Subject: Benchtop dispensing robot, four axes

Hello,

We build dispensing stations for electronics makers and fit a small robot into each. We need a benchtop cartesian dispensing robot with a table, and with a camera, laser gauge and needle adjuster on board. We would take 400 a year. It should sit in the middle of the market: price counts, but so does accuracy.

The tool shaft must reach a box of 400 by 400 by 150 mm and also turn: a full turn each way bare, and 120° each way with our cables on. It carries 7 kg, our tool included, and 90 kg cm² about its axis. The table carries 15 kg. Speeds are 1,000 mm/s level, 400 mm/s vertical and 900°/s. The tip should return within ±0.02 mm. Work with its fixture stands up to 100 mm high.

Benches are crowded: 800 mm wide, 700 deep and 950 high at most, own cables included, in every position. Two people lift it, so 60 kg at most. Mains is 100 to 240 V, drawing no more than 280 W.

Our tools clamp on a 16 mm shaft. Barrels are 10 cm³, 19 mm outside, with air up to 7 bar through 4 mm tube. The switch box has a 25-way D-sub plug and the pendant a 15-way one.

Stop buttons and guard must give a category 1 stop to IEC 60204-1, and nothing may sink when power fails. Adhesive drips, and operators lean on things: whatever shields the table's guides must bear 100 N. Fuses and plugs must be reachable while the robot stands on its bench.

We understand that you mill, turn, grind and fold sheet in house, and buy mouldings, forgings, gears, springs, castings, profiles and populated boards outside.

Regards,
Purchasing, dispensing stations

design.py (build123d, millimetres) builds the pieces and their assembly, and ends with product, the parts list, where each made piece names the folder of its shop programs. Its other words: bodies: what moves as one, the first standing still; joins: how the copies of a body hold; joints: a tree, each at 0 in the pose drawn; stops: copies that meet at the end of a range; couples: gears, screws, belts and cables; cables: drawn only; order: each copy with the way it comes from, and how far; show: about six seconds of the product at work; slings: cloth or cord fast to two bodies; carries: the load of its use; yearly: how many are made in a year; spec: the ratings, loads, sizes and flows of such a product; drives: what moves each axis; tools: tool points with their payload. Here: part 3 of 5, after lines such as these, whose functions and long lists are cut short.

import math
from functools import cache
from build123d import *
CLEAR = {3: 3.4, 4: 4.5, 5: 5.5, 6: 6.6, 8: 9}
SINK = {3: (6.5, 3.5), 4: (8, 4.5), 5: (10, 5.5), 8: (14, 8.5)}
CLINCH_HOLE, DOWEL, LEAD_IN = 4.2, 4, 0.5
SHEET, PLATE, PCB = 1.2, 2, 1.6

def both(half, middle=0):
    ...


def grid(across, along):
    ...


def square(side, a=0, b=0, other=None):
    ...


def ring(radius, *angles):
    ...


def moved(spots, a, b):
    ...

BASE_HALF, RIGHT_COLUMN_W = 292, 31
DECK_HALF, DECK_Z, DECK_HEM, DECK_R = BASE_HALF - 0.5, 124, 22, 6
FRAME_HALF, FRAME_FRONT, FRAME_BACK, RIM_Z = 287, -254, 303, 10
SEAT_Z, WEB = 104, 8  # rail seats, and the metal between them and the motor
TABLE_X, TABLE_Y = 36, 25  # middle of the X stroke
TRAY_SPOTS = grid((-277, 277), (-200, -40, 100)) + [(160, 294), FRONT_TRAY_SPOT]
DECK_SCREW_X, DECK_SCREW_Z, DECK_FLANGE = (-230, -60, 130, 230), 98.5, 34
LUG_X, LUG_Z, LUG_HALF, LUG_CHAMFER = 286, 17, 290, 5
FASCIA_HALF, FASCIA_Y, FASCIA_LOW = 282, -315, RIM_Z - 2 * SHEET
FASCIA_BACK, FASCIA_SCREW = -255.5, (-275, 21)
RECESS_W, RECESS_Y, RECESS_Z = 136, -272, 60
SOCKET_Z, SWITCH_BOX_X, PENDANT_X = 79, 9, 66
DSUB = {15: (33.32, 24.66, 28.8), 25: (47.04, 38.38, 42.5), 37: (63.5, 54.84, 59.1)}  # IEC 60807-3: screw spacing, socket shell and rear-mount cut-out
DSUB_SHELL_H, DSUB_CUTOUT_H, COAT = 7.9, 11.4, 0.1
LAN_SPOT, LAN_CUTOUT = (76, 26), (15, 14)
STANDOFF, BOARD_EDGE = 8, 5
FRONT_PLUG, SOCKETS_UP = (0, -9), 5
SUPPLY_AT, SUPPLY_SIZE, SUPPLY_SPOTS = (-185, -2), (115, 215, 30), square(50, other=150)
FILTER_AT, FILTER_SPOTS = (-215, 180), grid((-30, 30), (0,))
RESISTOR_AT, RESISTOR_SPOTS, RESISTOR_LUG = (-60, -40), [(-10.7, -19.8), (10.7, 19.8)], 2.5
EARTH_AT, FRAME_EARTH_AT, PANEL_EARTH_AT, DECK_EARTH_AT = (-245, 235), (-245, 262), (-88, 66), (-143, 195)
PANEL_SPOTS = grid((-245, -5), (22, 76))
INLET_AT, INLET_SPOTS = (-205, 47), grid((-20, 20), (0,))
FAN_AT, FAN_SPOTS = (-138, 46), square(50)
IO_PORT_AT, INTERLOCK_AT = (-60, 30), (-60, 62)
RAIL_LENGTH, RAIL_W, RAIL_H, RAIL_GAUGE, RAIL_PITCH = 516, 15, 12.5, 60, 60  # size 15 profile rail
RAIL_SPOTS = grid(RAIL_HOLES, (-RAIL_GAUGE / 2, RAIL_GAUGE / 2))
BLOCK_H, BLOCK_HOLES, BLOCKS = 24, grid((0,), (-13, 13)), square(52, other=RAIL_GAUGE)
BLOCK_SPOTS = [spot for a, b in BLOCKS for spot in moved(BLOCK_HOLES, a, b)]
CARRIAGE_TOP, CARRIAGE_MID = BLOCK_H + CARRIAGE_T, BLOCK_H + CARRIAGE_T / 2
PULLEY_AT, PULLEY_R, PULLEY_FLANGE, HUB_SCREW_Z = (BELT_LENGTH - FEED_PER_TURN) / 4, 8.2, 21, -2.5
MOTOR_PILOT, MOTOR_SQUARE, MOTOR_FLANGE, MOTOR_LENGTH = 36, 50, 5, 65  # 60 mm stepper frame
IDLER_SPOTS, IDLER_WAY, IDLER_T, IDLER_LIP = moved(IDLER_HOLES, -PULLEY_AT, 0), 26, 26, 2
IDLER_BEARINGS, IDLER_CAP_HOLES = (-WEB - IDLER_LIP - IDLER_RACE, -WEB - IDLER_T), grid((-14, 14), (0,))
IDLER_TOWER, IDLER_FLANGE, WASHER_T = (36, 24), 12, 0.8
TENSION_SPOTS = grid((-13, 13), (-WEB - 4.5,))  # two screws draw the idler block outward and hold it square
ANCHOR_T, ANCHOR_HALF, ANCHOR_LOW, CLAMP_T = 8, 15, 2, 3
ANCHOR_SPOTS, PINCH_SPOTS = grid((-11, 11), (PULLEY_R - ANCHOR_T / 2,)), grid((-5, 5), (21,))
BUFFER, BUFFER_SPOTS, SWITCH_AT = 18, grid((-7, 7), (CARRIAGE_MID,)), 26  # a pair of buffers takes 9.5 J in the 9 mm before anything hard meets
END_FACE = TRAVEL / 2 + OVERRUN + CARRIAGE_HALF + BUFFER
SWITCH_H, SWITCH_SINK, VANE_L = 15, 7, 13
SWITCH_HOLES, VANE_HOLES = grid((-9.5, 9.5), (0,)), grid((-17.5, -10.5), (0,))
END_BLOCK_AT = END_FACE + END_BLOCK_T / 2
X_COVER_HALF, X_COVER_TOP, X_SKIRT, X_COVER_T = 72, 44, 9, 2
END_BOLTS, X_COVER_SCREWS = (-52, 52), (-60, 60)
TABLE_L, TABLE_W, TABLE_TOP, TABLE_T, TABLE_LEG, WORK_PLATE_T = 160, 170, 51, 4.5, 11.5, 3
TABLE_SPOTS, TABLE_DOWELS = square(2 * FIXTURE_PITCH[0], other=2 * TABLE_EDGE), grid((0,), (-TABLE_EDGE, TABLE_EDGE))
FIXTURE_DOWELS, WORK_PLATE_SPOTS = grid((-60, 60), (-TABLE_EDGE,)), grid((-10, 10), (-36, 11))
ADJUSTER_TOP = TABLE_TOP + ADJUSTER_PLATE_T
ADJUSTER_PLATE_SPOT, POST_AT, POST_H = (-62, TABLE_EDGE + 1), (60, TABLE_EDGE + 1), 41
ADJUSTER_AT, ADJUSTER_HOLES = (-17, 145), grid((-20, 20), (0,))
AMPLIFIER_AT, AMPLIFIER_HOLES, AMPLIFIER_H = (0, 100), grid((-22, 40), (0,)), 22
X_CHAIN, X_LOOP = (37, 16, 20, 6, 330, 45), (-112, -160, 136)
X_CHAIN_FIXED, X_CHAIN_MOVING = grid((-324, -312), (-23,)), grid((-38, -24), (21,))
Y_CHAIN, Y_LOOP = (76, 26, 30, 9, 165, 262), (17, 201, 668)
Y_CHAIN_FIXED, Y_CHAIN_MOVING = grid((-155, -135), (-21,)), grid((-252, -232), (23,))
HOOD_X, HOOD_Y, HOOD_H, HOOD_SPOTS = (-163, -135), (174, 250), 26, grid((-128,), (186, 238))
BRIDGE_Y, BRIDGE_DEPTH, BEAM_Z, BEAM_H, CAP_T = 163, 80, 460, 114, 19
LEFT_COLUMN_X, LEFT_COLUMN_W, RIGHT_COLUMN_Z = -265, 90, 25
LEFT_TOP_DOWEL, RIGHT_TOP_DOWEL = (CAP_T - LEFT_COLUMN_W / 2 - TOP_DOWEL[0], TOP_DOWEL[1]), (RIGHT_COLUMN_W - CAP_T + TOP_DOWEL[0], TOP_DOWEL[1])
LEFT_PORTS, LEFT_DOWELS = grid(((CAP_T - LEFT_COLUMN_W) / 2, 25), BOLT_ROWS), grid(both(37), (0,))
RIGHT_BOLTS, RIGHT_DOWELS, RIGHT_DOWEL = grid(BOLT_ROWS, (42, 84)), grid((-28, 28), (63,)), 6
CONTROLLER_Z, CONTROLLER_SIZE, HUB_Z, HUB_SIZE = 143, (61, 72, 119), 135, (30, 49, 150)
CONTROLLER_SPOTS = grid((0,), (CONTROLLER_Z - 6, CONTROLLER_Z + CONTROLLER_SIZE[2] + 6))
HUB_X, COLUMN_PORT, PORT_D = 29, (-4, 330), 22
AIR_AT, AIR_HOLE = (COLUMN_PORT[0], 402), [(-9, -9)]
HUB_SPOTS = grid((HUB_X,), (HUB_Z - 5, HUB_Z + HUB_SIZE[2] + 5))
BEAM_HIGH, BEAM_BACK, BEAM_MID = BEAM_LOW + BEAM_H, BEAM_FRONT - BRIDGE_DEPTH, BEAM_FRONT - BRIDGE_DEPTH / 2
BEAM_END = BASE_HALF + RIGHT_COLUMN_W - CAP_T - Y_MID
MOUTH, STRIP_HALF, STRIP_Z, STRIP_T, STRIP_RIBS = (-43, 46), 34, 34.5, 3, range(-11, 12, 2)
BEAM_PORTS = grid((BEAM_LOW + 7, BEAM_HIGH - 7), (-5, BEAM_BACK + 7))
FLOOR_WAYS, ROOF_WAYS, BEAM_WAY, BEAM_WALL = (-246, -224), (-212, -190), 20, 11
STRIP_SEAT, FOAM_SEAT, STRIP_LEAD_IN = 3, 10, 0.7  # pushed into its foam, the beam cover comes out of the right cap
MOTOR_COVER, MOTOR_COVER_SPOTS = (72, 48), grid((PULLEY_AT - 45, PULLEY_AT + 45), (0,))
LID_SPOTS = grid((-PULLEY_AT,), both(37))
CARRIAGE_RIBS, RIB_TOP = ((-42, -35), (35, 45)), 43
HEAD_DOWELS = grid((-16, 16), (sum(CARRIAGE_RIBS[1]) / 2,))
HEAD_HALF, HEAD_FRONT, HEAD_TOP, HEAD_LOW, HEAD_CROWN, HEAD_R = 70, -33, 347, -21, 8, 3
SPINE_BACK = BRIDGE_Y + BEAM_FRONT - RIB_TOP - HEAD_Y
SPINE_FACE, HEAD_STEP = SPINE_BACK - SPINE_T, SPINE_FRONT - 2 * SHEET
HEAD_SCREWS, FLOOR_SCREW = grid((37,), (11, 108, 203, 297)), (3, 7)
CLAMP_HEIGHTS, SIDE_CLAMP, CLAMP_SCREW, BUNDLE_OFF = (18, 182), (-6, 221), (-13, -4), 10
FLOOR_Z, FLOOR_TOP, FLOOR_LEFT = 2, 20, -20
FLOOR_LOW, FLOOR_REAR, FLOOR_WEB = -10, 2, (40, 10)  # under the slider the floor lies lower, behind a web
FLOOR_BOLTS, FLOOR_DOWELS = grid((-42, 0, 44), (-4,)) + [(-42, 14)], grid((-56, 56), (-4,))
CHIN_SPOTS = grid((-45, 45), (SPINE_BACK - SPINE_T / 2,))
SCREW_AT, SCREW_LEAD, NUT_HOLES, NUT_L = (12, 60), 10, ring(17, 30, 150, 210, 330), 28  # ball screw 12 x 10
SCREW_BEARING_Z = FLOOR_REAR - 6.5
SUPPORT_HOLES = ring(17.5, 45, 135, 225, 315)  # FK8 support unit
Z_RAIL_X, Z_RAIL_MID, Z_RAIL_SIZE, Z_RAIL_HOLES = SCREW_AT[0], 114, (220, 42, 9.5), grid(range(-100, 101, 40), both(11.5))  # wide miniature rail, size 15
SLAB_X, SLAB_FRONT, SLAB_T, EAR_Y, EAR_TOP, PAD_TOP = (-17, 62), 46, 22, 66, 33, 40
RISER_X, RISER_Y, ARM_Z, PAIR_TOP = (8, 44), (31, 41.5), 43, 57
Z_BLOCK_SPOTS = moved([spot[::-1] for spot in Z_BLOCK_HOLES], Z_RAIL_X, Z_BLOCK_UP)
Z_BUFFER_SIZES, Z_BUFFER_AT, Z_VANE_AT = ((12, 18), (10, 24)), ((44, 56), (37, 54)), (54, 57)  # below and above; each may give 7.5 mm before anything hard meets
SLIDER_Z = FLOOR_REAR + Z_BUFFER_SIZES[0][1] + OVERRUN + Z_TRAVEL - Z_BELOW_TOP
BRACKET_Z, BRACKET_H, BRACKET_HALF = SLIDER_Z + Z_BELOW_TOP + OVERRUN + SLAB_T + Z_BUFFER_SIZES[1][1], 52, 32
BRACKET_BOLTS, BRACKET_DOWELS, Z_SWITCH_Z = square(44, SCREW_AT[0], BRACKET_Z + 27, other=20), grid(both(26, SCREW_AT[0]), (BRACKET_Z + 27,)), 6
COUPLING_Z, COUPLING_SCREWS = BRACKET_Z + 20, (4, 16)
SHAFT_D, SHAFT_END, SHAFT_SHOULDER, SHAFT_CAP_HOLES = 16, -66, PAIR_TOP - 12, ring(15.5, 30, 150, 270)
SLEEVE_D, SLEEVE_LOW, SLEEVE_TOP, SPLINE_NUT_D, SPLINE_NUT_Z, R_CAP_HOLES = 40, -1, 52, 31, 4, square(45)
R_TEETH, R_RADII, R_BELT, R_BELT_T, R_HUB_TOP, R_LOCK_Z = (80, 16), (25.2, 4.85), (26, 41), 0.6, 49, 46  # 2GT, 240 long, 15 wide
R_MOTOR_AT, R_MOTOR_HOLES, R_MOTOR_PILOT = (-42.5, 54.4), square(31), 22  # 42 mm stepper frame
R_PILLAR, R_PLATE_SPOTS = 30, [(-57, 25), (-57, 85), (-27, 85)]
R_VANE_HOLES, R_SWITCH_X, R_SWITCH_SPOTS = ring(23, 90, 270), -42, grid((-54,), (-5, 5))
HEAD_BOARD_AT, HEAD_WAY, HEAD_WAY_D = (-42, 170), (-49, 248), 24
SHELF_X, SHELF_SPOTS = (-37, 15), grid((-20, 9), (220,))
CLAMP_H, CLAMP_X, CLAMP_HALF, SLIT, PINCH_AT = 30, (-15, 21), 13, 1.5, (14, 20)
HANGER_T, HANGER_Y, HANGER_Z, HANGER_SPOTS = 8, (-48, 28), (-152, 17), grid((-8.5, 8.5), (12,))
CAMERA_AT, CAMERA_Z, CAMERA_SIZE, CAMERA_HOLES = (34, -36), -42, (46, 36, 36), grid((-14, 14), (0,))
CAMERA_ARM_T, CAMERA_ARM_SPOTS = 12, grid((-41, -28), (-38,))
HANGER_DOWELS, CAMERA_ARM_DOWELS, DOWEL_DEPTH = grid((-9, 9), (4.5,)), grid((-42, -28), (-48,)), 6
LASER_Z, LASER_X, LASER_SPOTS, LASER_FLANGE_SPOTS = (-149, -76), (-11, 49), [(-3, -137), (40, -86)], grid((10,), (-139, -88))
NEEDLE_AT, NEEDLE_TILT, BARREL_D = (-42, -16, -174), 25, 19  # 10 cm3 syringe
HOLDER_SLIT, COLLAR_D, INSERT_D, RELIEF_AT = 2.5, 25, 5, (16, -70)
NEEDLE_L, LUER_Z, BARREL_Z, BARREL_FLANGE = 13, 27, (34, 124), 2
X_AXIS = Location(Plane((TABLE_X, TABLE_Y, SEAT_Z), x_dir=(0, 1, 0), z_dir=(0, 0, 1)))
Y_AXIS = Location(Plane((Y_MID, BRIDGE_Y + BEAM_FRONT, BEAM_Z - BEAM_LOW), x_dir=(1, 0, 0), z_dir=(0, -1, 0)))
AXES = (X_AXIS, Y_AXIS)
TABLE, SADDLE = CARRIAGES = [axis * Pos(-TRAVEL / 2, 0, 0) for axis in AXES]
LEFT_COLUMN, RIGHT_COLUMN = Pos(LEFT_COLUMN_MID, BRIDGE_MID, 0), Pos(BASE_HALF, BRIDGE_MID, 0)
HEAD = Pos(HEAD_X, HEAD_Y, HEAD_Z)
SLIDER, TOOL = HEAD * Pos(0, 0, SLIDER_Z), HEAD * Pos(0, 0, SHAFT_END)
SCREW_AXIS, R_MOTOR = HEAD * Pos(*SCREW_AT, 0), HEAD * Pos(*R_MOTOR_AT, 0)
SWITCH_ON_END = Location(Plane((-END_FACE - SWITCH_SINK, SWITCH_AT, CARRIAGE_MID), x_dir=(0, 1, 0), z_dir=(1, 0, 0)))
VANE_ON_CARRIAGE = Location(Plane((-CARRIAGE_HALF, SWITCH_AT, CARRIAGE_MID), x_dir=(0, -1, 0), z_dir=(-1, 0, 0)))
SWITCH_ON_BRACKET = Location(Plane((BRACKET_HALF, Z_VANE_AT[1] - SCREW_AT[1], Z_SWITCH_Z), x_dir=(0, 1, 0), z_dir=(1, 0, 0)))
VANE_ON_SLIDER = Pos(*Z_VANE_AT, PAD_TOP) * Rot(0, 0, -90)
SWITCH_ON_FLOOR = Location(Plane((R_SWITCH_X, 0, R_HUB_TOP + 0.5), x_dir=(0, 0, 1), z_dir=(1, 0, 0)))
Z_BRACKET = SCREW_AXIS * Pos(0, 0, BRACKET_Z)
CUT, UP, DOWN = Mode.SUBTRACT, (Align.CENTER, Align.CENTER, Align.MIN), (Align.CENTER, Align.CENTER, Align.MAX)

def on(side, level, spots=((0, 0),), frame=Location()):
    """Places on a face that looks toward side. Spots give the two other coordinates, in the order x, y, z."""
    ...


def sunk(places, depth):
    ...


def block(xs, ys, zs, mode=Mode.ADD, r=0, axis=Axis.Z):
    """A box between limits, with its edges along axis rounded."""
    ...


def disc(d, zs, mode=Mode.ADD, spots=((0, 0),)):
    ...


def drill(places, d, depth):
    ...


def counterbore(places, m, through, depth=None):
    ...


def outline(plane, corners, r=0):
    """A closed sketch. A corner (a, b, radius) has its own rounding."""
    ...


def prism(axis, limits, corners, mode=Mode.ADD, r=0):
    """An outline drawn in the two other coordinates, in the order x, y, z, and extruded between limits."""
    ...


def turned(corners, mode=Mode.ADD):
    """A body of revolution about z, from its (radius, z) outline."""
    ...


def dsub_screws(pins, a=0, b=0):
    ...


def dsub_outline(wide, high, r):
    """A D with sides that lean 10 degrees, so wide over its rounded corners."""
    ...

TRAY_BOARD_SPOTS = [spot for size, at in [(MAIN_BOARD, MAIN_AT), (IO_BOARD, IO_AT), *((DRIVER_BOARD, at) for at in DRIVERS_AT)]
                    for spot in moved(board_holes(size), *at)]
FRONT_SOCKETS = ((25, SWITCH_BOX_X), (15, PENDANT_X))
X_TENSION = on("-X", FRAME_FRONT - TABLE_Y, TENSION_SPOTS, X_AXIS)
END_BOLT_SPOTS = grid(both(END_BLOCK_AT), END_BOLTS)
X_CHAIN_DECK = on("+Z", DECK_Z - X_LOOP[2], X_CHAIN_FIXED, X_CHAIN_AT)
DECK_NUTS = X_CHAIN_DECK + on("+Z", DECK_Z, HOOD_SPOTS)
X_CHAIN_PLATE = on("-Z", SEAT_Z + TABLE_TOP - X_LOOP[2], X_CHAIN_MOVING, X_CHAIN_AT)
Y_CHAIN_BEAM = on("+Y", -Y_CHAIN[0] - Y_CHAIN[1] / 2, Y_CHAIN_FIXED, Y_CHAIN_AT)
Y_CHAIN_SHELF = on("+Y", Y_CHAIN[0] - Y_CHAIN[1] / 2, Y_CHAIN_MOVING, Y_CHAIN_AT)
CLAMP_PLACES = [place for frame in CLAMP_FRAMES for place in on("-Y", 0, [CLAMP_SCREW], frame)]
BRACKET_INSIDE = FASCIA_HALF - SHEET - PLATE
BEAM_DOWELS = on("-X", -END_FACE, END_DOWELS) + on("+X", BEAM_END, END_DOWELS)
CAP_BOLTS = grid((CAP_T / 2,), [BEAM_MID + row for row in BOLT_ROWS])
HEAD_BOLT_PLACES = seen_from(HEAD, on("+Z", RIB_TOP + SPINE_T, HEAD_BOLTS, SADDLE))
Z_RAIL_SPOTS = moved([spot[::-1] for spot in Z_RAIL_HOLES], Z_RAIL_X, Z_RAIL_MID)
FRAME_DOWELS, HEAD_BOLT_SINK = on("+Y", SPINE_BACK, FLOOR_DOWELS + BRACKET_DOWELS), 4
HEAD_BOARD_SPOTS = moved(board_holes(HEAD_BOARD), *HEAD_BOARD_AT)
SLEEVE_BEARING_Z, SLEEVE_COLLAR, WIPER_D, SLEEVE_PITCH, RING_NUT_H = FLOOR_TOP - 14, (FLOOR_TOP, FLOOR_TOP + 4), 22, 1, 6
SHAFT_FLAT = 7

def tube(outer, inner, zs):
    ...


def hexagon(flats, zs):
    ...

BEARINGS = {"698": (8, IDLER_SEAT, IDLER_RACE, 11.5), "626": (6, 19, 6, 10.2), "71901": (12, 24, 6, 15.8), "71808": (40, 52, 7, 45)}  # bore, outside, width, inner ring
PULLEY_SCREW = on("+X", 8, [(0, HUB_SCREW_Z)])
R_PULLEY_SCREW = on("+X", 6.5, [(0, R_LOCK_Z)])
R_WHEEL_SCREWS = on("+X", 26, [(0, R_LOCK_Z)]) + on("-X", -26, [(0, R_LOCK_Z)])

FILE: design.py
def belt(centre, radii, zs, back):
    """An endless belt from a wheel at the origin to one at centre. Its teeth are left off"""
    span = math.hypot(*centre)
    lean = math.degrees(math.acos((radii[0] - radii[1]) / span))
    with BuildPart() as part:
        with BuildSketch(Plane.XY.offset(zs[0]).rotated((0, 0, math.degrees(math.atan2(centre[1], centre[0]))))):
            for t, mode in ((back, Mode.ADD), (0, CUT)):
                near, far = ring(radii[0] + t, lean, 180, -lean), moved(ring(radii[1] + t, -lean, 0, lean), span, 0)
                with BuildLine():
                    ThreePointArc(*near)
                    Line(near[2], far[0])
                    ThreePointArc(*far)
                    Line(far[2], near[0])
                make_face(mode=mode)
        extrude(amount=zs[1] - zs[0])
    return part.part


def home_switch():
    with BuildPart() as part:
        block(both(12.5), both(3), (0, 3))
        block(both(6.5), both(3), (3, SWITCH_H))
        block(both(2.5), both(3), (3, SWITCH_H), CUT)
        drill(on("+Z", 3, SWITCH_HOLES), 3.2, 3)
    return part.part


SUPPORT_FLANGE, SUPPORT_NUT_Z, SUPPORT_TOP, NUT_FLANGE = 9, 14.5, COUPLING_Z - 0.5, 8


def ball_screw():
    collar, root, top = SCREW_BEARING_Z + BEARINGS["626"][2], BRACKET_Z - SUPPORT_FLANGE - 1, COUPLING_Z + 7.5
    with BuildPart() as part:
        disc(6, (SCREW_BEARING_Z - 1, top))
        disc(9, (collar, collar + 1))
        disc(12, (collar + 1, root))
        disc(8, (root, SUPPORT_TOP))
        block((2.5, 4), both(4), (COUPLING_Z, top), CUT)
    return part.part


def ball_nut():
    with BuildPart() as part:
        disc(44, (-NUT_FLANGE, 0))
        block(both(22), both(14), (-NUT_FLANGE, 0), Mode.INTERSECT)
        disc(24, (0, NUT_L))
        disc(12.1, (-NUT_FLANGE, NUT_L), CUT)
        drill(on("+Z", 0, NUT_HOLES), CLEAR[4], NUT_FLANGE)
    return part.part


def screw_support():
    with BuildPart() as part:
        disc(43, (-SUPPORT_FLANGE, 0))
        block(both(17.5), both(17.5), (-SUPPORT_FLANGE, 0), Mode.INTERSECT)
        disc(28, (0, 14))
        disc(14.2, (-SUPPORT_FLANGE, 14), CUT)
        counterbore(on("-Z", -SUPPORT_FLANGE, SUPPORT_HOLES), 3, SUPPORT_FLANGE)
    return part.part


def support_sleeve():
    """The support unit's inner rings and collars."""
    return tube(14, 8, (-SUPPORT_FLANGE - 1, SUPPORT_NUT_Z))


COUPLING_PLACES = on("+X", 10, grid((0,), COUPLING_SCREWS))


def coupling():
    with BuildPart() as part:
        disc(20, (0, 22))
        disc(6, (0, 8), CUT)
        disc(8, (8, 22), CUT)
        drill(COUPLING_PLACES, 3, 10)
    return part.part


def spline_shaft():
    """Its origin is the slider's. The ball grooves run out at the lower end, which goes first through the nut."""
    low = SHAFT_END - SLIDER_Z
    with BuildPart() as part:
        disc(SHAFT_D, (low, SHAFT_SHOULDER))
        chamfer(part.edges().sort_by(Axis.Z)[0], LEAD_IN)
        disc(12, (SHAFT_SHOULDER, PAIR_TOP + 9))
        disc(3.2, (low, SHAFT_SHOULDER), CUT, grid(both(SHAFT_D / 2), (0,)))
        block(both(9), (SHAFT_FLAT, 9), (low + 12, low + CLAMP_H - 2), CUT)
    return part.part


def spline_nut():
    with BuildPart() as part:
        add(tube(SPLINE_NUT_D, SHAFT_D + 0.1, (0, 50)))
        disc(3.1, (2, 48), spots=grid(both(SHAFT_D / 2), (0,)))
        for s in (-1, 1):
            block(both(1, s * (SPLINE_NUT_D / 2 + 0.5)), both(5), both(4, R_LOCK_Z - SPLINE_NUT_Z), CUT)
    return part.part


def wiper():
    """Drawn unsqueezed: its lip and lobes press on the shaft and in its grooves."""
    levels = (SLEEVE_LOW, SPLINE_NUT_Z - 1)
    with BuildPart() as part:
        add(tube(WIPER_D + 0.2, SHAFT_D - 0.6, levels))
        disc(3.4, levels, spots=grid(both(SHAFT_D / 2), (0,)))
    return part.part


def lock_nut():
    with BuildPart() as part:
        disc(15.5, (0, 2.5))
        hexagon(17, (2.5, 8))
        disc(12, (0, 8), CUT)
    return part.part


def ring_nut():
    """It clamps the inner rings of the sleeve's bearings, which preloads the pair."""
    with BuildPart() as part:
        disc(47, (0, RING_NUT_H - 1))
        disc(44.5, (RING_NUT_H - 1, RING_NUT_H))
        disc(SLEEVE_D, (0, RING_NUT_H), CUT)
        disc(3, (0, 2), CUT, ring(23.5, 0, 90, 180, 270))
    return part.part


def chain(radius, high, wide, links, fixed, moving):
    """A moulded cable chain with its cables and a plug in each mouth. The bend lies about the origin; the fixed run is at -y, and both runs reach toward -x."""
    pitch, wall, turn = 2 * radius * math.sin(math.pi / 2 / links), 1.5, 180 / links

    def pins(shift):
        straight = lambda length: [pitch * (k + shift) for k in range(int(length / pitch)) if 0 < pitch * (k + shift) < length - high / 2]
        return [*(Pos(-x, -radius) * Rot(0, 0, -90) for x in straight(fixed)), *(Pos(-x, radius) * Rot(0, 0, 90) for x in straight(moving)),
                *(Rot(0, 0, turn * (k + shift) - 90) * Pos(radius, 0) for k in range(links + (not shift)))]

    def band(half):
        return [(-fixed, -radius - half, 0), (radius + half, -radius - half, radius + half - 0.1), (radius + half, radius + half, radius + half - 0.1), (-moving, radius + half, 0),
                (-moving, radius - half, 0), (radius - half, radius - half, radius - half - 0.1), (radius - half, half - radius, radius - half - 0.1), (-fixed, half - radius, 0)]

    with BuildPart() as part:
        prism("Z", both(wide / 2 - 0.6), band(high / 2))
        with Locations(*pins(0)):
            Cylinder(0.42 * high, wide)
        prism("Z", both(wide / 2 - wall), band(high / 2 - wall), CUT)
        with Locations(*pins(0.5)):
            Box(2 * high, 0.2 * pitch, wide - 2 * wall, mode=CUT)
        prism("Z", both(0.3 * wide), band(0.2 * high))
        for x, y in ((4 - fixed, -radius), (4 - moving, radius)):
            block(both(4, x), both(high / 2 - wall, y), both(wide / 2 - wall))
    return part.part


CHAIN_LUG = 2


def x_chain():
    radius, high, wide, _, fixed, moving = X_CHAIN
    deck, plate = DECK_Z - X_LOOP[2], SEAT_Z + TABLE_TOP - X_LOOP[2]
    with BuildPart() as part:
        add(chain(*X_CHAIN))
        block((-fixed, 24 - fixed), (-radius - high / 2, X_CHAIN_FIXED[0][1] + 5), (deck, 1 - wide / 2))
        block((-fixed, 24 - fixed), (high / 2 - radius, X_CHAIN_FIXED[0][1] + 5), (deck + CHAIN_LUG, 0), CUT)
        block((-moving, 28 - moving), (X_CHAIN_MOVING[0][1] - 4, radius + high / 2), (wide / 2 - 1, wide / 2 + 0.5))
        disc(6, (wide / 2, plate), spots=X_CHAIN_MOVING)
        drill(on("+Z", 0, X_CHAIN_FIXED), CLEAR[3], wide)
        drill(on("+Z", plate, X_CHAIN_MOVING), CLEAR[3], wide)
    return part.part


def y_chain():
    radius, high, wide, *_ = Y_CHAIN
    with BuildPart() as part:
        add(chain(*Y_CHAIN))
        for ((x0, z), (x1, _)), level in ((Y_CHAIN_FIXED, -radius - high / 2), (Y_CHAIN_MOVING, radius - high / 2)):
            block((x0 - 10, x1 + 10), (level, level + CHAIN_LUG), sorted((math.copysign(wide / 2 - 1, z), z + math.copysign(6, z))))
            drill(on("+Y", level + CHAIN_LUG, [(x0, z), (x1, z)]), CLEAR[4], CHAIN_LUG)
    return part.part


DSUB_BODY = 6.3


def dsub_face(pins):
    return dsub_outline(DSUB[pins][1] - 1.4, DSUB_SHELL_H - 1.4, 1.8)


def dsub(pins):
    """Its flange lies behind a panel whose inner face is at y = 0; the shell looks toward -y."""
    half = DSUB[pins][0] / 2 + 3
    with BuildPart() as part:
        block(both(half), (0, DSUB_BODY), both(6.25), r=1, axis=Axis.Y)
        prism("Y", (-6, 0), dsub_outline(DSUB[pins][1], DSUB_SHELL_H, 2.5))
        prism("Y", (-6, -4.5), dsub_face(pins), CUT)
        drill(on("-Y", 0, dsub_screws(pins)), 3, 5.5)
    return part.part


def dsub_insert(pins):
    with BuildPart() as part:
        prism("Y", (-5.8, -4.5), dsub_face(pins))
    return part.part


def lan_socket():
    wide, high = LAN_CUTOUT[0] / 2 - 0.05, LAN_CUTOUT[1] / 2 - 0.05
    with BuildPart() as part:
        block(both(wide + 2), (-1.5, 0), both(high + 1.5), r=1, axis=Axis.Y)
        block(both(wide), (0, 28), both(high))
        for s in (-1, 1):
            prism("Z", both(3), [(s * wide, SHEET), (s * (wide + 0.6), SHEET), (s * wide, 8)])
            block(both(0.5, s * (wide - 1.5)), (15, 28), both(high), CUT)
        block(both(5.9), (-2, 14), (-3, 4.5), CUT)  # RJ45
        block(both(2.5), (-2, 14), (-5.5, -3), CUT)
    return part.part


def lan_insert():
    with BuildPart() as part:
        block(both(5.9), (3, 14), (-3, 4.5))
    return part.part


def panel_round(d, bezel, proud, behind):
    """A lamp or round socket on a threaded neck; the panel's face is z = 0."""
    with BuildPart() as part:
        disc(bezel, (0, proud))
        disc(d, (-behind, 0))
    return part.part


def lamp_lens():
    with BuildPart() as part:
        disc(8, (2, 7))
        fillet(part.edges().sort_by(Axis.Z)[-1], 3.5)
    return part.part


INLET_TABS = [(-6, 8), (6, 8), (0, -15)]


def inlet():
    with BuildPart() as part:
        block(both(24), (0, 2), both(27), r=5, axis=Axis.Y)
        block(both(13.7), (-30, 0), both(23.7), r=2, axis=Axis.Y)
        prism("Y", (-14, 2), [(-12.2, -21), (12.2, -21), (12.2, -9.5), (7.5, -4.8), (-7.5, -4.8), (-12.2, -9.5)], CUT)  # IEC 60320 C14
        block(both(10), (2, 3), (-3, 6))
        prism("X", both(9), [(2, 9), (6, 9), (3, 21), (2, 21)])
        drill(on("+Y", 2, INLET_SPOTS), CLEAR[3], 2)
        for x, z in INLET_TABS:
            block(both(0.4, x), (-40, -30), both(3.15, z))  # DIN 46244 tab
    return part.part


def fan_frame():
    with BuildPart() as part:
        block(both(30), both(30), (-25, 0), r=4)
        disc(57, (-25, 0), CUT)
        disc(26, (-4, -1))
        for angle in (45, 135):
            with Locations(Rot(0, 0, angle)):
                block(both(29), both(1.2), (-3, -1))
        disc(24, (-22, -4))
        with Locations(*[Rot(0, 0, 360 / 7 * k) * Pos(19, 0, -13) * Rot(40, 0, 0) for k in range(7)]):
            Box(16, 16, 1)
        drill(on("+Z", 0, FAN_SPOTS), 4, 10)
    return part.part


def tapped_case(size, spots):
    """A supply or filter, screwed on from below."""
    with BuildPart() as part:
        block(both(size[0] / 2), both(size[1] / 2), (0, size[2]), r=1.5)
        block(both(size[0] / 2 - 12), (size[1] / 2 - 14, size[1]), (16, size[2]), CUT)
        drill(on("-Z", 0, spots), 4, 6)
    return part.part


RESISTOR_END, RESISTOR_H = 35, 16


def brake_resistor():
    with BuildPart() as part:
        block(both(7), both(25), (0, RESISTOR_H), r=2, axis=Axis.Y)
        block(both(1), both(RESISTOR_END), both(1, RESISTOR_H / 2))
        for x, y in RESISTOR_SPOTS:
            block(both(4.5, x - math.copysign(0.5, x)), both(5, y), (0, RESISTOR_LUG))
        drill(on("+Z", RESISTOR_LUG, RESISTOR_SPOTS), 3.2, RESISTOR_LUG)
    return part.part


def toothed_washer():
    with BuildPart() as part:
        disc(8, (0, 0.5))
        disc(4.3, (0, 0.5), CUT)
        disc(1.2, (0, 0.5), CUT, ring(3.8, *range(0, 360, 36)))
    return part.part


LUG_RING, LUG_MOUTH = 0.8, (8, 0, 14)


def earth_lug():
    with BuildPart() as part:
        disc(8, (0, LUG_RING))
        block((0, 7), both(2), (0, LUG_RING))
        block((6.2, 7), both(2), (0, LUG_MOUTH[2]))
        block((6.2, 10), both(2), (6, LUG_MOUTH[2]))
        disc(4.3, (0, 1), CUT)
    return part.part


def grommet(d, wall):
    bore, neck, lip = d / 2 - 2, d / 2, d / 2 + 2
    with BuildPart() as part:
        turned([(bore, 1.5), (lip, 1.5), (lip, 0), (neck, 0), (neck, -wall), (lip, -wall), (lip, -wall - 1.5), (bore, -wall - 1.5)])
    return part.part


def cable_bush():
    """It lines a way through the beam's wall."""
    with BuildPart() as part:
        add(tube(BEAM_WAY, BEAM_WAY - 2.4, (-BEAM_WALL, 0)))
        chamfer(part.edges().filter_by(GeomType.CIRCLE), 0.4)
    return part.part


def cover_foam():
    """A strip of 10, which the beam cover squeezes to 7."""
    with BuildPart() as part:
        block((-FOAM_SEAT, 0.4 - STRIP_SEAT), both(30), (STRIP_Z, STRIP_Z + STRIP_T))
    return part.part


AIR_T, AIR_LEG, AIR_TUBE = 9, 18, 4

def air_union():
    """A push-in elbow for 4 mm tube, which lies on a wall at y = 0. The dispenser's hose comes from -x."""
    mouths = on("-X", -AIR_LEG, [(AIR_T / 2, 0)]) + on("-Z", -AIR_LEG, [(0, AIR_T / 2)])
    with BuildPart() as part:
        block((-13, AIR_T / 2), (0, AIR_T), (-13, AIR_T / 2), r=2, axis=Axis.Y)
        with Locations(*mouths):
            Cylinder(4.1, 6, align=DOWN)
        drill(mouths, AIR_TUBE, 13)
        drill(mouths[:1], 2.6, AIR_LEG + 2)
        drill(mouths[1:], 2.4, AIR_LEG)
        drill(on("+Y", AIR_T, AIR_HOLE), 3.2, AIR_T)
    return part.part


def weld_corner():
    with BuildPart() as part:
        Sphere(DECK_R)
        Sphere(DECK_R - SHEET, mode=CUT)
        block((0, DECK_R), (0, DECK_R), (0, DECK_R), Mode.INTERSECT)
    return part.part


CONTROLLER_FRONT, CONTROLLER_FACE = 5 - BRIDGE_DEPTH / 2, (29, 108)


def controller():
    (wide, deep, high), wall = CONTROLLER_SIZE, -LEFT_COLUMN_W / 2
    with BuildPart() as part:
        prism("Y", (CONTROLLER_FRONT, CONTROLLER_FRONT + deep), [(wall, CONTROLLER_Z, 1), (wall, CONTROLLER_Z + high, 1), (wall - wide, CONTROLLER_Z + high, 5), (wall - wide, CONTROLLER_Z, 10)])
        block((wall - wide, wall), both(1.5, CONTROLLER_FRONT), [CONTROLLER_Z + z for z in CONTROLLER_FACE], CUT)
        drill(on("-Y", CONTROLLER_FRONT, [(wall - 12, CONTROLLER_Z + 18)]), 7, 3)
        block((wall - 2, wall), both(10), (CONTROLLER_Z - 12, CONTROLLER_Z + high + 12))
        drill(on("-X", wall - 2, CONTROLLER_SPOTS), CLEAR[4], 2)
    return part.part


def controller_face():
    """Two rows of keys, a row of five lamps, and two displays."""
    wide, wall = CONTROLLER_SIZE[0], -LEFT_COLUMN_W / 2
    with BuildPart() as part:
        block((wall - wide, wall), (CONTROLLER_FRONT, CONTROLLER_FRONT + 1.5), [CONTROLLER_Z + z for z in CONTROLLER_FACE])
        for x, (z, half) in grid([wall - wide / 2 + 13.5 * (k - 1.5) for k in range(4)], ((39, 4.5), (51, 3))):
            block(both(4.5, x), (CONTROLLER_FRONT - 1, CONTROLLER_FRONT), both(half, CONTROLLER_Z + z), r=1.5, axis=Axis.Y)
        drill(on("-Y", CONTROLLER_FRONT, [(wall - wide / 2 + 10.5 * k, CONTROLLER_Z + 62) for k in range(-2, 3)]), 4, 0.4)
        for z in (82, 99):
            block((wall - wide + 12, wall - 5), both(0.4, CONTROLLER_FRONT), both(6, CONTROLLER_Z + z), CUT)
    return part.part


def hub():
    (wide, deep, high), wall = HUB_SIZE, BRIDGE_DEPTH / 2
    with BuildPart() as part:
        block(both(wide / 2, HUB_X), (wall, wall + deep), (HUB_Z, HUB_Z + high), r=2)
        block(both(10, HUB_X), (wall, wall + 2), (HUB_Z - 10, HUB_Z + high + 10))
        drill(on("+Y", wall + 2, HUB_SPOTS), CLEAR[4], 2)
    return part.part


ADJUSTER_SEAT, AMPLIFIER_SEAT = 7, AMPLIFIER_H - 2


def adjuster():
    """Two crossed light barriers, which find the needle's tip."""
    with BuildPart() as part:
        with BuildSketch():
            RegularPolygon(33, 8, major_radius=False, rotation=22.5)
        extrude(amount=20)
        for angle in (45, 135, 225, 315):
            extrude(outline(Plane.XZ, [(17, 20), (33, 20), (33, 30), (28, 40), (17, 40)]).rotate(Axis.Z, angle), 9, both=True)
        drill(on("+Z", 20), 22, 14)
        counterbore(on("+Z", 20, ADJUSTER_HOLES), 3, 20, 20 - ADJUSTER_SEAT)
    return part.part


def amplifier():
    with BuildPart() as part:
        block((-52, 48), both(9.5), (0, AMPLIFIER_H), r=1.5, axis=Axis.X)
        counterbore(on("+Z", AMPLIFIER_H, AMPLIFIER_HOLES), 3, AMPLIFIER_H, AMPLIFIER_H - AMPLIFIER_SEAT)
    return part.part


CAMERA_WINDOW = (both(14), (-27, -8))


def camera():
    """Its origin is the middle of its top face."""
    wide, deep, high = CAMERA_SIZE
    with BuildPart() as part:
        block(both(wide / 2), both(deep / 2), (-high, 0), r=3)
        chamfer(part.edges().group_by(Axis.Z)[-1], 2)
        block(CAMERA_WINDOW[0], both(1, -deep / 2), CAMERA_WINDOW[1], CUT, r=2, axis=Axis.Y)
        block(both(wide), both(deep), both(1, -high / 2), CUT)  # the seam of its two shells
        block(both(wide / 2 - 1), both(deep / 2 - 1), both(1, -high / 2), r=2)
        drill(on("+Z", 0, CAMERA_HOLES), 3, 7)
    return part.part


def camera_panel():
    front = -CAMERA_SIZE[1] / 2
    with BuildPart() as part:
        block(CAMERA_WINDOW[0], (front, front + 1), CAMERA_WINDOW[1], r=2, axis=Axis.Y)
        for x in (-7, 7):
            block(both(4.5, x), (front - 0.6, front), both(2.5, -14), r=1, axis=Axis.Y)
    return part.part


def camera_light():
    high = CAMERA_SIZE[2]
    with BuildPart() as part:
        block(both(21), both(16), (-high - 5, -high), r=3)
        block(both(30), both(25), (-high - 20, -high - 5), r=7)
        chamfer(part.edges().group_by(Axis.Z)[0], 2)
        drill(on("-Z", -high - 20), 24, 6)
    return part.part


CAMERA_PLUGS = ((-10, 19, 17), (-27, 9, 22))  # height, diameter, length


def camera_plug(z, d, length):
    with BuildPart() as part:
        with Locations(*on("+X", CAMERA_SIZE[0] / 2, [(0, z)])):
            Cylinder(d / 2, length, align=UP)
        chamfer(part.edges().group_by(Axis.X)[-1], 1)
    return part.part


def laser_head():
    rear = HANGER_Y[1]
    with BuildPart() as part:
        block(LASER_X, (rear, rear + 20), LASER_Z, r=2, axis=Axis.Y)
        block((LASER_X[0] + 8, LASER_X[1] - 8), (rear + 4, rear + 16), both(1, LASER_Z[0]), CUT)
        drill(on("-Y", rear, LASER_SPOTS), 4, 8)
    return part.part


def barrel():
    low, top = BARREL_Z
    with BuildPart() as part:
        with BuildSketch(Plane.XY.offset(top)):
            Ellipse(16, 11.5)
        extrude(amount=-BARREL_FLANGE)
        turned([(0, LUER_Z - 7), (2, LUER_Z - 7), (2, LUER_Z), (5, LUER_Z), (5, low - 3), (BARREL_D / 2, low + 3), (BARREL_D / 2, top), (0, top)])
        turned([(0, LUER_Z - 7), (1, LUER_Z - 7), (1, low - 1), (8, low + 5), (8, top), (0, top)], CUT)
    return part.part


def piston():
    with BuildPart() as part:
        turned([(0, 0), (8.03, 4), (8.03, 16), (6.5, 16), (6.5, 6), (0, 3)])
    return part.part


BARB = (21, BARREL_Z[1] + 4)


def barrel_adapter():
    """A quarter turn puts its two claws under the barrel's flange, where they take the air's push."""
    top, barb = BARREL_Z[1], on("+Y", BARB[0], [(0, BARB[1])])
    with BuildPart() as part:
        with BuildSketch(Plane.XY.offset(top)):
            Ellipse(18, 13)
        extrude(amount=8)
        for s in (-1, 1):
            prism("Y", both(5), [(s * x, top + z) for x, z in ((13, 8), (18.5, 8), (18.5, -4.5), (13, -4.5), (13, -2.1), (16.3, -2.1), (16.3, 0), (13, 0))])
        disc(16, (top - 10, top))
        with Locations(*barb):
            Cylinder(1.6, 9, align=DOWN)
        drill(barb, 2, BARB[0])
        disc(2.5, (top - 10, top + 6), CUT)
    return part.part


def needle():
    with BuildPart() as part:
        turned([(0.3, 0), (0.45, 0), (0.45, NEEDLE_L), (2, NEEDLE_L), (4.5, LUER_Z - 6), (4.5, LUER_Z), (2, LUER_Z), (2, LUER_Z - 7), (0.3, LUER_Z - 10)])
    return part.part


def thumb_screw():
    with BuildPart() as part:
        disc(4, (-14, 0))
        disc(8, (0, 3))
        disc(18, (3, 10))
        disc(2, (3, 10), CUT, ring(9.4, *range(0, 360, 20)))
    return part.part


RELIEF_T, RELIEF_WAYS, TOOL_CABLE = 9, both(6.5), 5


def cable_relief():
    """A twin clamp for the camera's and the laser's cable. Its two halves are drawn as one"""
    with BuildPart() as part:
        block(both(8), both(11.5), (0, RELIEF_T), r=2, axis=Axis.X)
        drill(on("+X", 8, grid(RELIEF_WAYS, (RELIEF_T / 2,))), TOOL_CABLE, 16)
        drill(on("+Z", RELIEF_T), CLEAR[4], RELIEF_T)
    return part.part


BUNDLE_D, CLAMP_BASE, WRAP_BEND, WRAP_PITCH = 16, 2, 17, 20
BUNDLE_X, BUNDLE_Y = -HEAD_HALF - BUNDLE_OFF, HEAD_FRONT - BUNDLE_OFF
WRAP_CORNERS = [(0, BUNDLE_Y, CLAMP_HEIGHTS[0] - 13), (0, BUNDLE_Y, CLAMP_HEIGHTS[1] + 21), (-26, BUNDLE_Y, SIDE_CLAMP[1]), (BUNDLE_X, BUNDLE_Y, SIDE_CLAMP[1]), (BUNDLE_X, SIDE_CLAMP[0] + 13, SIDE_CLAMP[1])]


def cable_clamp():
    """Its origin is on the cover's face."""
    centre = -BUNDLE_OFF
    with BuildPart() as part:
        block(both(17), (-CLAMP_BASE, 0), both(13), r=2, axis=Axis.Y)
        prism("Z", both(13), [(-9.8, -1), (-9.8, centre - 9.8, 7), (9.8, centre - 9.8, 7), (9.8, -1)])
        disc(BUNDLE_D, both(13), CUT, [(0, centre)])
        drill(on("-Y", -CLAMP_BASE, [CLAMP_SCREW]), CLEAR[3], CLAMP_BASE)
    return part.part


def spiral_wrap():
    """Up the head's front and round its corner. Its spiral cut is drawn as slanted slits"""
    with BuildPart() as part:
        with BuildLine() as path:
            FilletPolyline(*WRAP_CORNERS, radius=WRAP_BEND)
        with BuildSketch(Plane(WRAP_CORNERS[0])):
            Circle(BUNDLE_D / 2)
            Circle(BUNDLE_D / 2 - 1, mode=CUT)
        sweep(path=path.wire())
        slits = [Pos(0, 0, z) * Rot(0, -30, 0) for z in range(CLAMP_HEIGHTS[0] + 24, CLAMP_HEIGHTS[1] - 14, WRAP_PITCH)]
        slits += [Pos(x, 0, SIDE_CLAMP[1] - drop) * Rot(0, -lean, 0) for x, drop, lean in ((-15, 7.5, 85), (-37, 0, 120), (-54, 0, 120))]
        with Locations(*[Pos(0, BUNDLE_Y - 7, 0) * slit for slit in slits]):
            Box(22, 10, 3.5, mode=CUT)
    return part.part


# Where the small parts go

def each(frames, side, level, spots):
    return [place for frame in frames for place in on(side, level, spots, frame)]


def within(frame, places):
    return [frame * place for place in places]


TRAY_Z, BOARD_Z = RIM_Z - SHEET, RIM_Z - SHEET + STANDOFF
MOTORS = [axis * Pos(PULLEY_AT, 0, -WEB) for axis in AXES]
IDLERS = [axis * Pos(-PULLEY_AT, 0, 0) for axis in AXES]
PULLEYS = [axis * Pos(x, 0, 0) for axis in AXES for x in (PULLEY_AT, -PULLEY_AT)]
R_PLATE_Z = FLOOR_TOP + R_PILLAR
Z_MOTOR, R_FACE = Z_BRACKET * Pos(0, 0, BRACKET_H) * Rot(180, 0, 0), R_MOTOR * Pos(0, 0, R_PLATE_Z + PLATE) * Rot(180, 0, 0)
Z_RAIL = HEAD * Location(Plane((Z_RAIL_X, SPINE_FACE, 0), x_dir=(0, 0, 1), z_dir=(0, -1, 0)))
SCREW_TURNED = SCREW_AXIS * Rot(0, 0, -90)
COUPLING = SCREW_TURNED * Pos(0, 0, COUPLING_Z)
SWITCHES = [*(axis * SWITCH_ON_END for axis in AXES), Z_BRACKET * SWITCH_ON_BRACKET, HEAD * SWITCH_ON_FLOOR]
VANES = [*(carriage * VANE_ON_CARRIAGE for carriage in CARRIAGES), SLIDER * VANE_ON_SLIDER]
BUFFERS = each([X_AXIS, X_AXIS * Rot(0, 0, 180), Y_AXIS], "+X", -END_FACE, BUFFER_SPOTS) + on("-X", BEAM_END, BUFFER_SPOTS, Y_AXIS)
Z_BUFFERS = on("+Z", FLOOR_REAR, Z_BUFFER_AT[:1], HEAD) + on("-Z", BRACKET_Z, Z_BUFFER_AT[1:], HEAD)
CAPS = Y_AXIS * Pos(-END_FACE, 0, 0), Y_AXIS * Pos(BEAM_END, 0, 0)
ADJUSTER, AMPLIFIER, POST = (TABLE * Pos(*at, ADJUSTER_TOP) for at in (ADJUSTER_AT, AMPLIFIER_AT, POST_AT))
CAMERA = TOOL * Pos(*CAMERA_AT, CAMERA_Z)
PANEL_Y = FRAME_BACK + SHEET
SOCKETS = [*(Pos(x, RECESS_Y + SHEET, SOCKET_Z) for _, x in FRONT_SOCKETS), Pos(IO_PORT_AT[0], FRAME_BACK, IO_PORT_AT[1]) * Rot(0, 0, 180)]
JACK_SCREWS = [place for socket, pins in zip(SOCKETS, (25, 15, 37)) for place in on("-Y", -SHEET, dsub_screws(pins), socket)]
FRONT_BOARD_AT = Pos(TABLE_X, RECESS_Y + SHEET + DSUB_BODY + PCB, SOCKET_Z - SOCKETS_UP) * Rot(90, 0, 0)
HEAD_BOARD_Y = SPINE_FACE - STANDOFF
HEAD_BOARD_PLACE = HEAD * Pos(HEAD_BOARD_AT[0], HEAD_BOARD_Y, HEAD_BOARD_AT[1]) * Rot(90, 0, 0)
INTERLOCK = on("+Y", PANEL_Y, [INTERLOCK_AT])[0]
CORNERS = [Pos(s * (DECK_HALF - DECK_R), y, DECK_Z - DECK_R) * Rot(0, 0, turn) for s, y, turn in (
    (-1, FRAME_FRONT - SHEET + DECK_R, 180), (-1, PANEL_Y - DECK_R, 90), (1, FRAME_FRONT - SHEET + DECK_R, 270), (1, PANEL_Y - DECK_R, 0))]
CLINCH_NUTS = [*(place * Rot(180, 0, 0) for place in sunk(DECK_NUTS + within(HEAD, CLAMP_PLACES[1:]), SHEET)),
               *on("+X", -BRACKET_INSIDE, [FASCIA_SCREW]), *on("-X", BRACKET_INSIDE, [FASCIA_SCREW])]
IDLER_CAPS = each(IDLERS, "-Z", IDLER_BEARINGS[1], [(0, 0)])
IDLER_WASHERS = each(AXES, "-Z", -WEB - IDLER_FLANGE, IDLER_SPOTS)
AIR_UNION = LEFT_COLUMN * Pos(AIR_AT[0], BRIDGE_DEPTH / 2, AIR_AT[1])
RELIEF = on("-X", CLAMP_X[0] - HANGER_T, [RELIEF_AT], TOOL)[0]
# The incoming earth lies lowest on the tray's stud, under a nut of its own
TRAY_EARTH, FRAME_EARTH, PANEL_EARTH = Pos(*EARTH_AT, RIM_Z), *on("-Z", SEAT_Z - WEB, [FRAME_EARTH_AT]), *on("-Y", FRAME_BACK, [PANEL_EARTH_AT])
DECK_EARTH = on("-Z", DECK_Z - SHEET, [DECK_EARTH_AT])[0]  # its stud's head lies under the chain hood; the coat is masked round it
EARTH_STACKS = [(TRAY_EARTH, (0,)), (TRAY_EARTH * Pos(0, 0, LUG_RING + 0.5 + 3.2), (-90, 90)), (PANEL_EARTH, (180,)), (DECK_EARTH, (0,)), (FRAME_EARTH, (90, 0, 180))]
EARTH_LUGS = [place * Pos(0, 0, k * LUG_RING) * Rot(0, 0, turn) for place, turns in EARTH_STACKS for k, turn in enumerate(turns)]
EARTH_WASHERS = [place * Pos(0, 0, len(turns) * LUG_RING) for place, turns in EARTH_STACKS]
RAIL_SINK, Z_RAIL_SINK = (7.5, 5.3), (8, 4.5)

# Set screws, lock nuts and the screws of whatever turns or rides go in with thread locker
FASTENERS = {
    "Rail screw": ("ISO4762 M4x14", each(AXES, "+Z", RAIL_H - RAIL_SINK[1], RAIL_SPOTS)),
    "Block screw": ("ISO4762 M4x10", each(CARRIAGES, "+Z", CARRIAGE_TOP - SINK[4][1], BLOCK_SPOTS)),
    "Motor screw": ("ISO4762 M4x12", each([*MOTORS, Z_MOTOR], "-Z", -MOTOR_FLANGE, square(MOTOR_SQUARE))),
    "Idler screw": ("ISO4762 M4x20", sunk(IDLER_WASHERS, -WASHER_T)),
    "X tension screw": ("ISO4762 M4x35", X_TENSION),
    "Y tension screw": ("ISO4762 M4x30", on("-X", SINK[4][1] - CAP_T, TENSION_SPOTS, CAPS[0])),
    "Idler cap screw": ("ISO7380 M3x6", each(IDLER_CAPS, "+Z", PLATE, IDLER_CAP_HOLES)),
    "Pulley screw": ("ISO4026 M3x4", sunk([*(frame * PULLEY_SCREW[0] for frame in PULLEYS), R_MOTOR * R_PULLEY_SCREW[0]], 0.5)),
    "Anchor screw": ("ISO4762 M3x12", each(CARRIAGES, "+Z", CARRIAGE_TOP - SINK[3][1], ANCHOR_SPOTS)),
    "Belt screw": ("ISO4762 M3x12", each(CARRIAGES, "-Y", PULLEY_R - ANCHOR_T, PINCH_SPOTS)),
    "Vane screw": ("ISO7380 M3x6", each(VANES, "+Z", 1, VANE_HOLES) + on("+Z", R_HUB_TOP + 1, R_VANE_HOLES, HEAD)),
    "Switch screw": ("ISO7380 M3x8", each(SWITCHES, "+Z", 3, SWITCH_HOLES)),
    "End block screw": ("ISO4762 M5x35", on("+Z", 27, END_BOLT_SPOTS, X_AXIS)),
    "X cover screw": ("ISO7380 M3x6", on("+Z", X_COVER_TOP, grid(both(END_BLOCK_AT), X_COVER_SCREWS), X_AXIS)),
    "Table screw": ("ISO10642 M4x25", on("+Z", TABLE_TOP, TABLE_SPOTS, TABLE)),
    "Table dowel": ("ISO2338 4x16", on("+Z", BLOCK_H + 1, TABLE_DOWELS, TABLE)),
    "Work plate screw": ("ISO10642 M3x8", on("+Z", TABLE_TOP + WORK_PLATE_T, WORK_PLATE_SPOTS, TABLE)),
    "Adjuster plate screw": ("ISO7380 M4x16", on("+Z", ADJUSTER_TOP, [ADJUSTER_PLATE_SPOT], TABLE)),
    "Post screw": ("ISO4762 M4x40", on("+Z", 25, frame=POST)),
    "Adjuster screw": ("ISO4762 M3x12", on("+Z", ADJUSTER_SEAT, ADJUSTER_HOLES, ADJUSTER)),
    "Amplifier screw": ("ISO4762 M3x25", on("+Z", AMPLIFIER_SEAT, AMPLIFIER_HOLES, AMPLIFIER)),
    "X chain deck screw": ("ISO7380 M3x6", sunk(X_CHAIN_DECK, -CHAIN_LUG)),
    "X chain plate screw": ("ISO4762 M3x14", sunk(X_CHAIN_PLATE, X_LOOP[2] + X_CHAIN[2] / 2 - 1 - SEAT_Z - TABLE_TOP)),
    "Hood screw": ("ISO7380 M3x6", on("+Z", DECK_Z + SHEET, HOOD_SPOTS)),
    "Deck screw": ("ISO7380 M4x8", [place for x in DECK_SCREW_X for side, y in (("-Y", FRAME_FRONT - SHEET), ("+Y", PANEL_Y)) for place in on(side, y, [(x, DECK_SCREW_Z)])]),
    "Fascia bracket screw": ("ISO7380 M3x8", on("-Y", FRAME_FRONT - PLATE, grid(both(LUG_X), (LUG_Z,)))),
    "Fascia screw": ("ISO7380 M3x6", on("-X", -FASCIA_HALF, [FASCIA_SCREW]) + on("+X", FASCIA_HALF, [FASCIA_SCREW])),
    "Tray screw": ("ISO7380 M4x10", on("-Z", TRAY_Z, TRAY_SPOTS)),
    "Supply screw": ("ISO7380 M4x6", on("-Z", TRAY_Z, moved(SUPPLY_SPOTS, *SUPPLY_AT) + moved(FILTER_SPOTS, *FILTER_AT))),
    "Resistor screw": ("ISO7380 M3x8", on("-Z", TRAY_Z, moved(RESISTOR_SPOTS, *RESISTOR_AT))),
    "Standoff": (f"STANDOFF M3x{STANDOFF}", on("+Z", TRAY_Z, TRAY_BOARD_SPOTS)),
    "Earth stud": ("STUD M4x12", on("+Z", TRAY_Z, [EARTH_AT])),
    "Panel stud": ("STUD M4x8", sunk([PANEL_EARTH], SHEET)),
    "Deck stud": ("STUD M4x8", sunk([DECK_EARTH], SHEET)),
    "Earth screw": ("ISO4762 M4x8", sunk(EARTH_WASHERS[4:], -0.5)),
    "Board screw": ("ISO7380 M3x6", on("+Z", BOARD_Z + PCB, TRAY_BOARD_SPOTS)),
    "Panel screw": ("ISO7380 M4x8", on("+Y", PANEL_Y, PANEL_SPOTS)),
    "Inlet screw": ("ISO7380 M3x8", on("+Y", PANEL_Y + 2, moved(INLET_SPOTS, *INLET_AT))),
    "Fan screw": ("ISO7380 M4x10", on("+Y", PANEL_Y, moved(FAN_SPOTS, *FAN_AT))),
    "Left column bolt": ("ISO4762 M8x25", on("-Z", SEAT_Z - WEB, LEFT_PORTS, LEFT_COLUMN)),
    "Left column dowel": ("ISO2338 4x16", on("+Z", SEAT_Z - WEB, LEFT_DOWELS, LEFT_COLUMN)),
    "Right column bolt": ("ISO4762 M8x40", on("+X", RIGHT_COLUMN_W - SINK[8][1], RIGHT_BOLTS, RIGHT_COLUMN)),
    "Right column dowel": (f"ISO2338 {RIGHT_DOWEL}x45", on("+X", -15, RIGHT_DOWELS, RIGHT_COLUMN)),
    "Column top dowel": ("ISO2338 4x14", on("+Z", BEAM_Z - 7, [LEFT_TOP_DOWEL], LEFT_COLUMN) + on("+Z", BEAM_Z - 7, [RIGHT_TOP_DOWEL], RIGHT_COLUMN)),
    "Cap dowel": ("ISO2338 4x14", within(Y_AXIS, sunk(BEAM_DOWELS, 7))),
    "Bridge bolt": ("ISO4762 M8x120", on("+Y", BEAM_HIGH - SINK[8][1], moved(CAP_BOLTS, -CAP_T, 0), CAPS[0]) + on("+Y", BEAM_HIGH - SINK[8][1], CAP_BOLTS, CAPS[1])),
    "Cap screw": ("ISO4762 M5x25", on("-X", SINK[5][1] - CAP_T, BEAM_PORTS, CAPS[0]) + on("+X", CAP_T - SINK[5][1], BEAM_PORTS, CAPS[1])),
    "Beam back screw": ("ISO7380 M4x8", on("-Z", BEAM_BACK - SHEET, MOTOR_COVER_SPOTS + LID_SPOTS, Y_AXIS)),
    "Column box screw": ("ISO7380 M4x8", on("-X", -LEFT_COLUMN_W / 2 - 2, CONTROLLER_SPOTS, LEFT_COLUMN) + on("+Y", BRIDGE_DEPTH / 2 + 2, HUB_SPOTS, LEFT_COLUMN)),
    "Air union screw": ("ISO7380 M3x14", on("+Y", AIR_T, AIR_HOLE, AIR_UNION)),
    "Y chain beam screw": ("ISO7380 M4x12", sunk(Y_CHAIN_BEAM, -CHAIN_LUG)),
    "Y chain shelf screw": ("ISO7380 M4x10", sunk(Y_CHAIN_SHELF, -CHAIN_LUG)),
    "Head bolt": ("ISO4762 M4x14", within(HEAD, sunk(HEAD_BOLT_PLACES, HEAD_BOLT_SINK))),
    "Head dowel": ("ISO2338 4x14", on("+Z", RIB_TOP - 7, HEAD_DOWELS, SADDLE)),
    "Frame dowel": ("ISO2338 4x16", within(HEAD, sunk(FRAME_DOWELS, 16))),
    "Z rail screw": ("ISO4762 M4x12", on("-Y", SPINE_FACE - Z_RAIL_SIZE[2] + Z_RAIL_SINK[1], Z_RAIL_SPOTS, HEAD)),
    "Z block screw": ("ISO4762 M4x16", on("-Y", EAR_Y, Z_BLOCK_SPOTS, SLIDER)),
    "Floor bolt": ("ISO4762 M4x14", on("+Y", SPINE_BACK - SINK[4][1], FLOOR_BOLTS, HEAD)),
    "Z bracket bolt": ("ISO4762 M5x14", on("+Y", SPINE_BACK - SINK[5][1], BRACKET_BOLTS, HEAD)),
    "Support screw": ("ISO4762 M3x12", on("-Z", SINK[3][1] - SUPPORT_FLANGE, SUPPORT_HOLES, Z_BRACKET)),
    "Ball nut screw": ("ISO7380 M4x16", on("-Z", -NUT_FLANGE, moved(NUT_HOLES, *SCREW_AT), SLIDER)),
    "Coupling screw": ("ISO4026 M3x6", [COUPLING * place * Pos(0, 0, -depth) for place, depth in zip(COUPLING_PLACES, (1.5, 0.5))]),
    "Shaft cap screw": ("ISO7380 M3x8", on("+Z", PAIR_TOP + PLATE, SHAFT_CAP_HOLES, SLIDER)),  # tightened evenly, to 0.3 N m
    "R cap screw": ("ISO7380 M3x8", on("+Z", FLOOR_TOP + PLATE, R_CAP_HOLES, HEAD)),
    "R plate screw": ("ISO7380 M4x8", on("+Z", R_PLATE_Z + PLATE, R_PLATE_SPOTS, HEAD)),
    "R bracket screw": ("ISO7380 M3x8", on("+Z", FLOOR_TOP + PLATE, R_SWITCH_SPOTS, HEAD)),
    "R motor screw": ("ISO7380 M3x6", on("+Z", PLATE, R_MOTOR_HOLES, R_FACE)),
    "R wheel screw": ("ISO4026 M3x10", within(HEAD, sunk(R_WHEEL_SCREWS, 1))),
    "Head board screw": ("ISO7380 M3x6", on("-Y", HEAD_BOARD_Y - PCB, HEAD_BOARD_SPOTS, HEAD)),
    "Shelf screw": ("ISO7380 M4x8", on("+Y", SPINE_BACK + PLATE, SHELF_SPOTS, HEAD)),
    "Head bottom screw": ("ISO7380 M3x6", on("-Z", HEAD_LOW, CHIN_SPOTS, HEAD)),
    "Head cover screw": ("ISO7380 M3x5", on("+X", HEAD_HALF, HEAD_SCREWS + [FLOOR_SCREW], HEAD) + on("-X", -HEAD_HALF, HEAD_SCREWS + [FLOOR_SCREW], HEAD)),
    "Cable clamp screw": ("ISO7380 M3x8", within(HEAD, sunk(CLAMP_PLACES, -CLAMP_BASE))),
    "Pinch screw": ("ISO4762 M5x20", on("-Y", SINK[5][1] - CLAMP_HALF, [PINCH_AT], TOOL)),
    "Shaft set screw": ("ISO4026 M4x6", on("+Y", CLAMP_HALF, [(0, PINCH_AT[1])], TOOL)),
    "Tool plate screw": ("ISO4762 M4x14", on("-X", CLAMP_X[0] - HANGER_T, HANGER_SPOTS + CAMERA_ARM_SPOTS, TOOL)),
    "Tool dowel": ("ISO2338 4x12", on("-X", CLAMP_X[0] + DOWEL_DEPTH, HANGER_DOWELS + CAMERA_ARM_DOWELS, TOOL)),
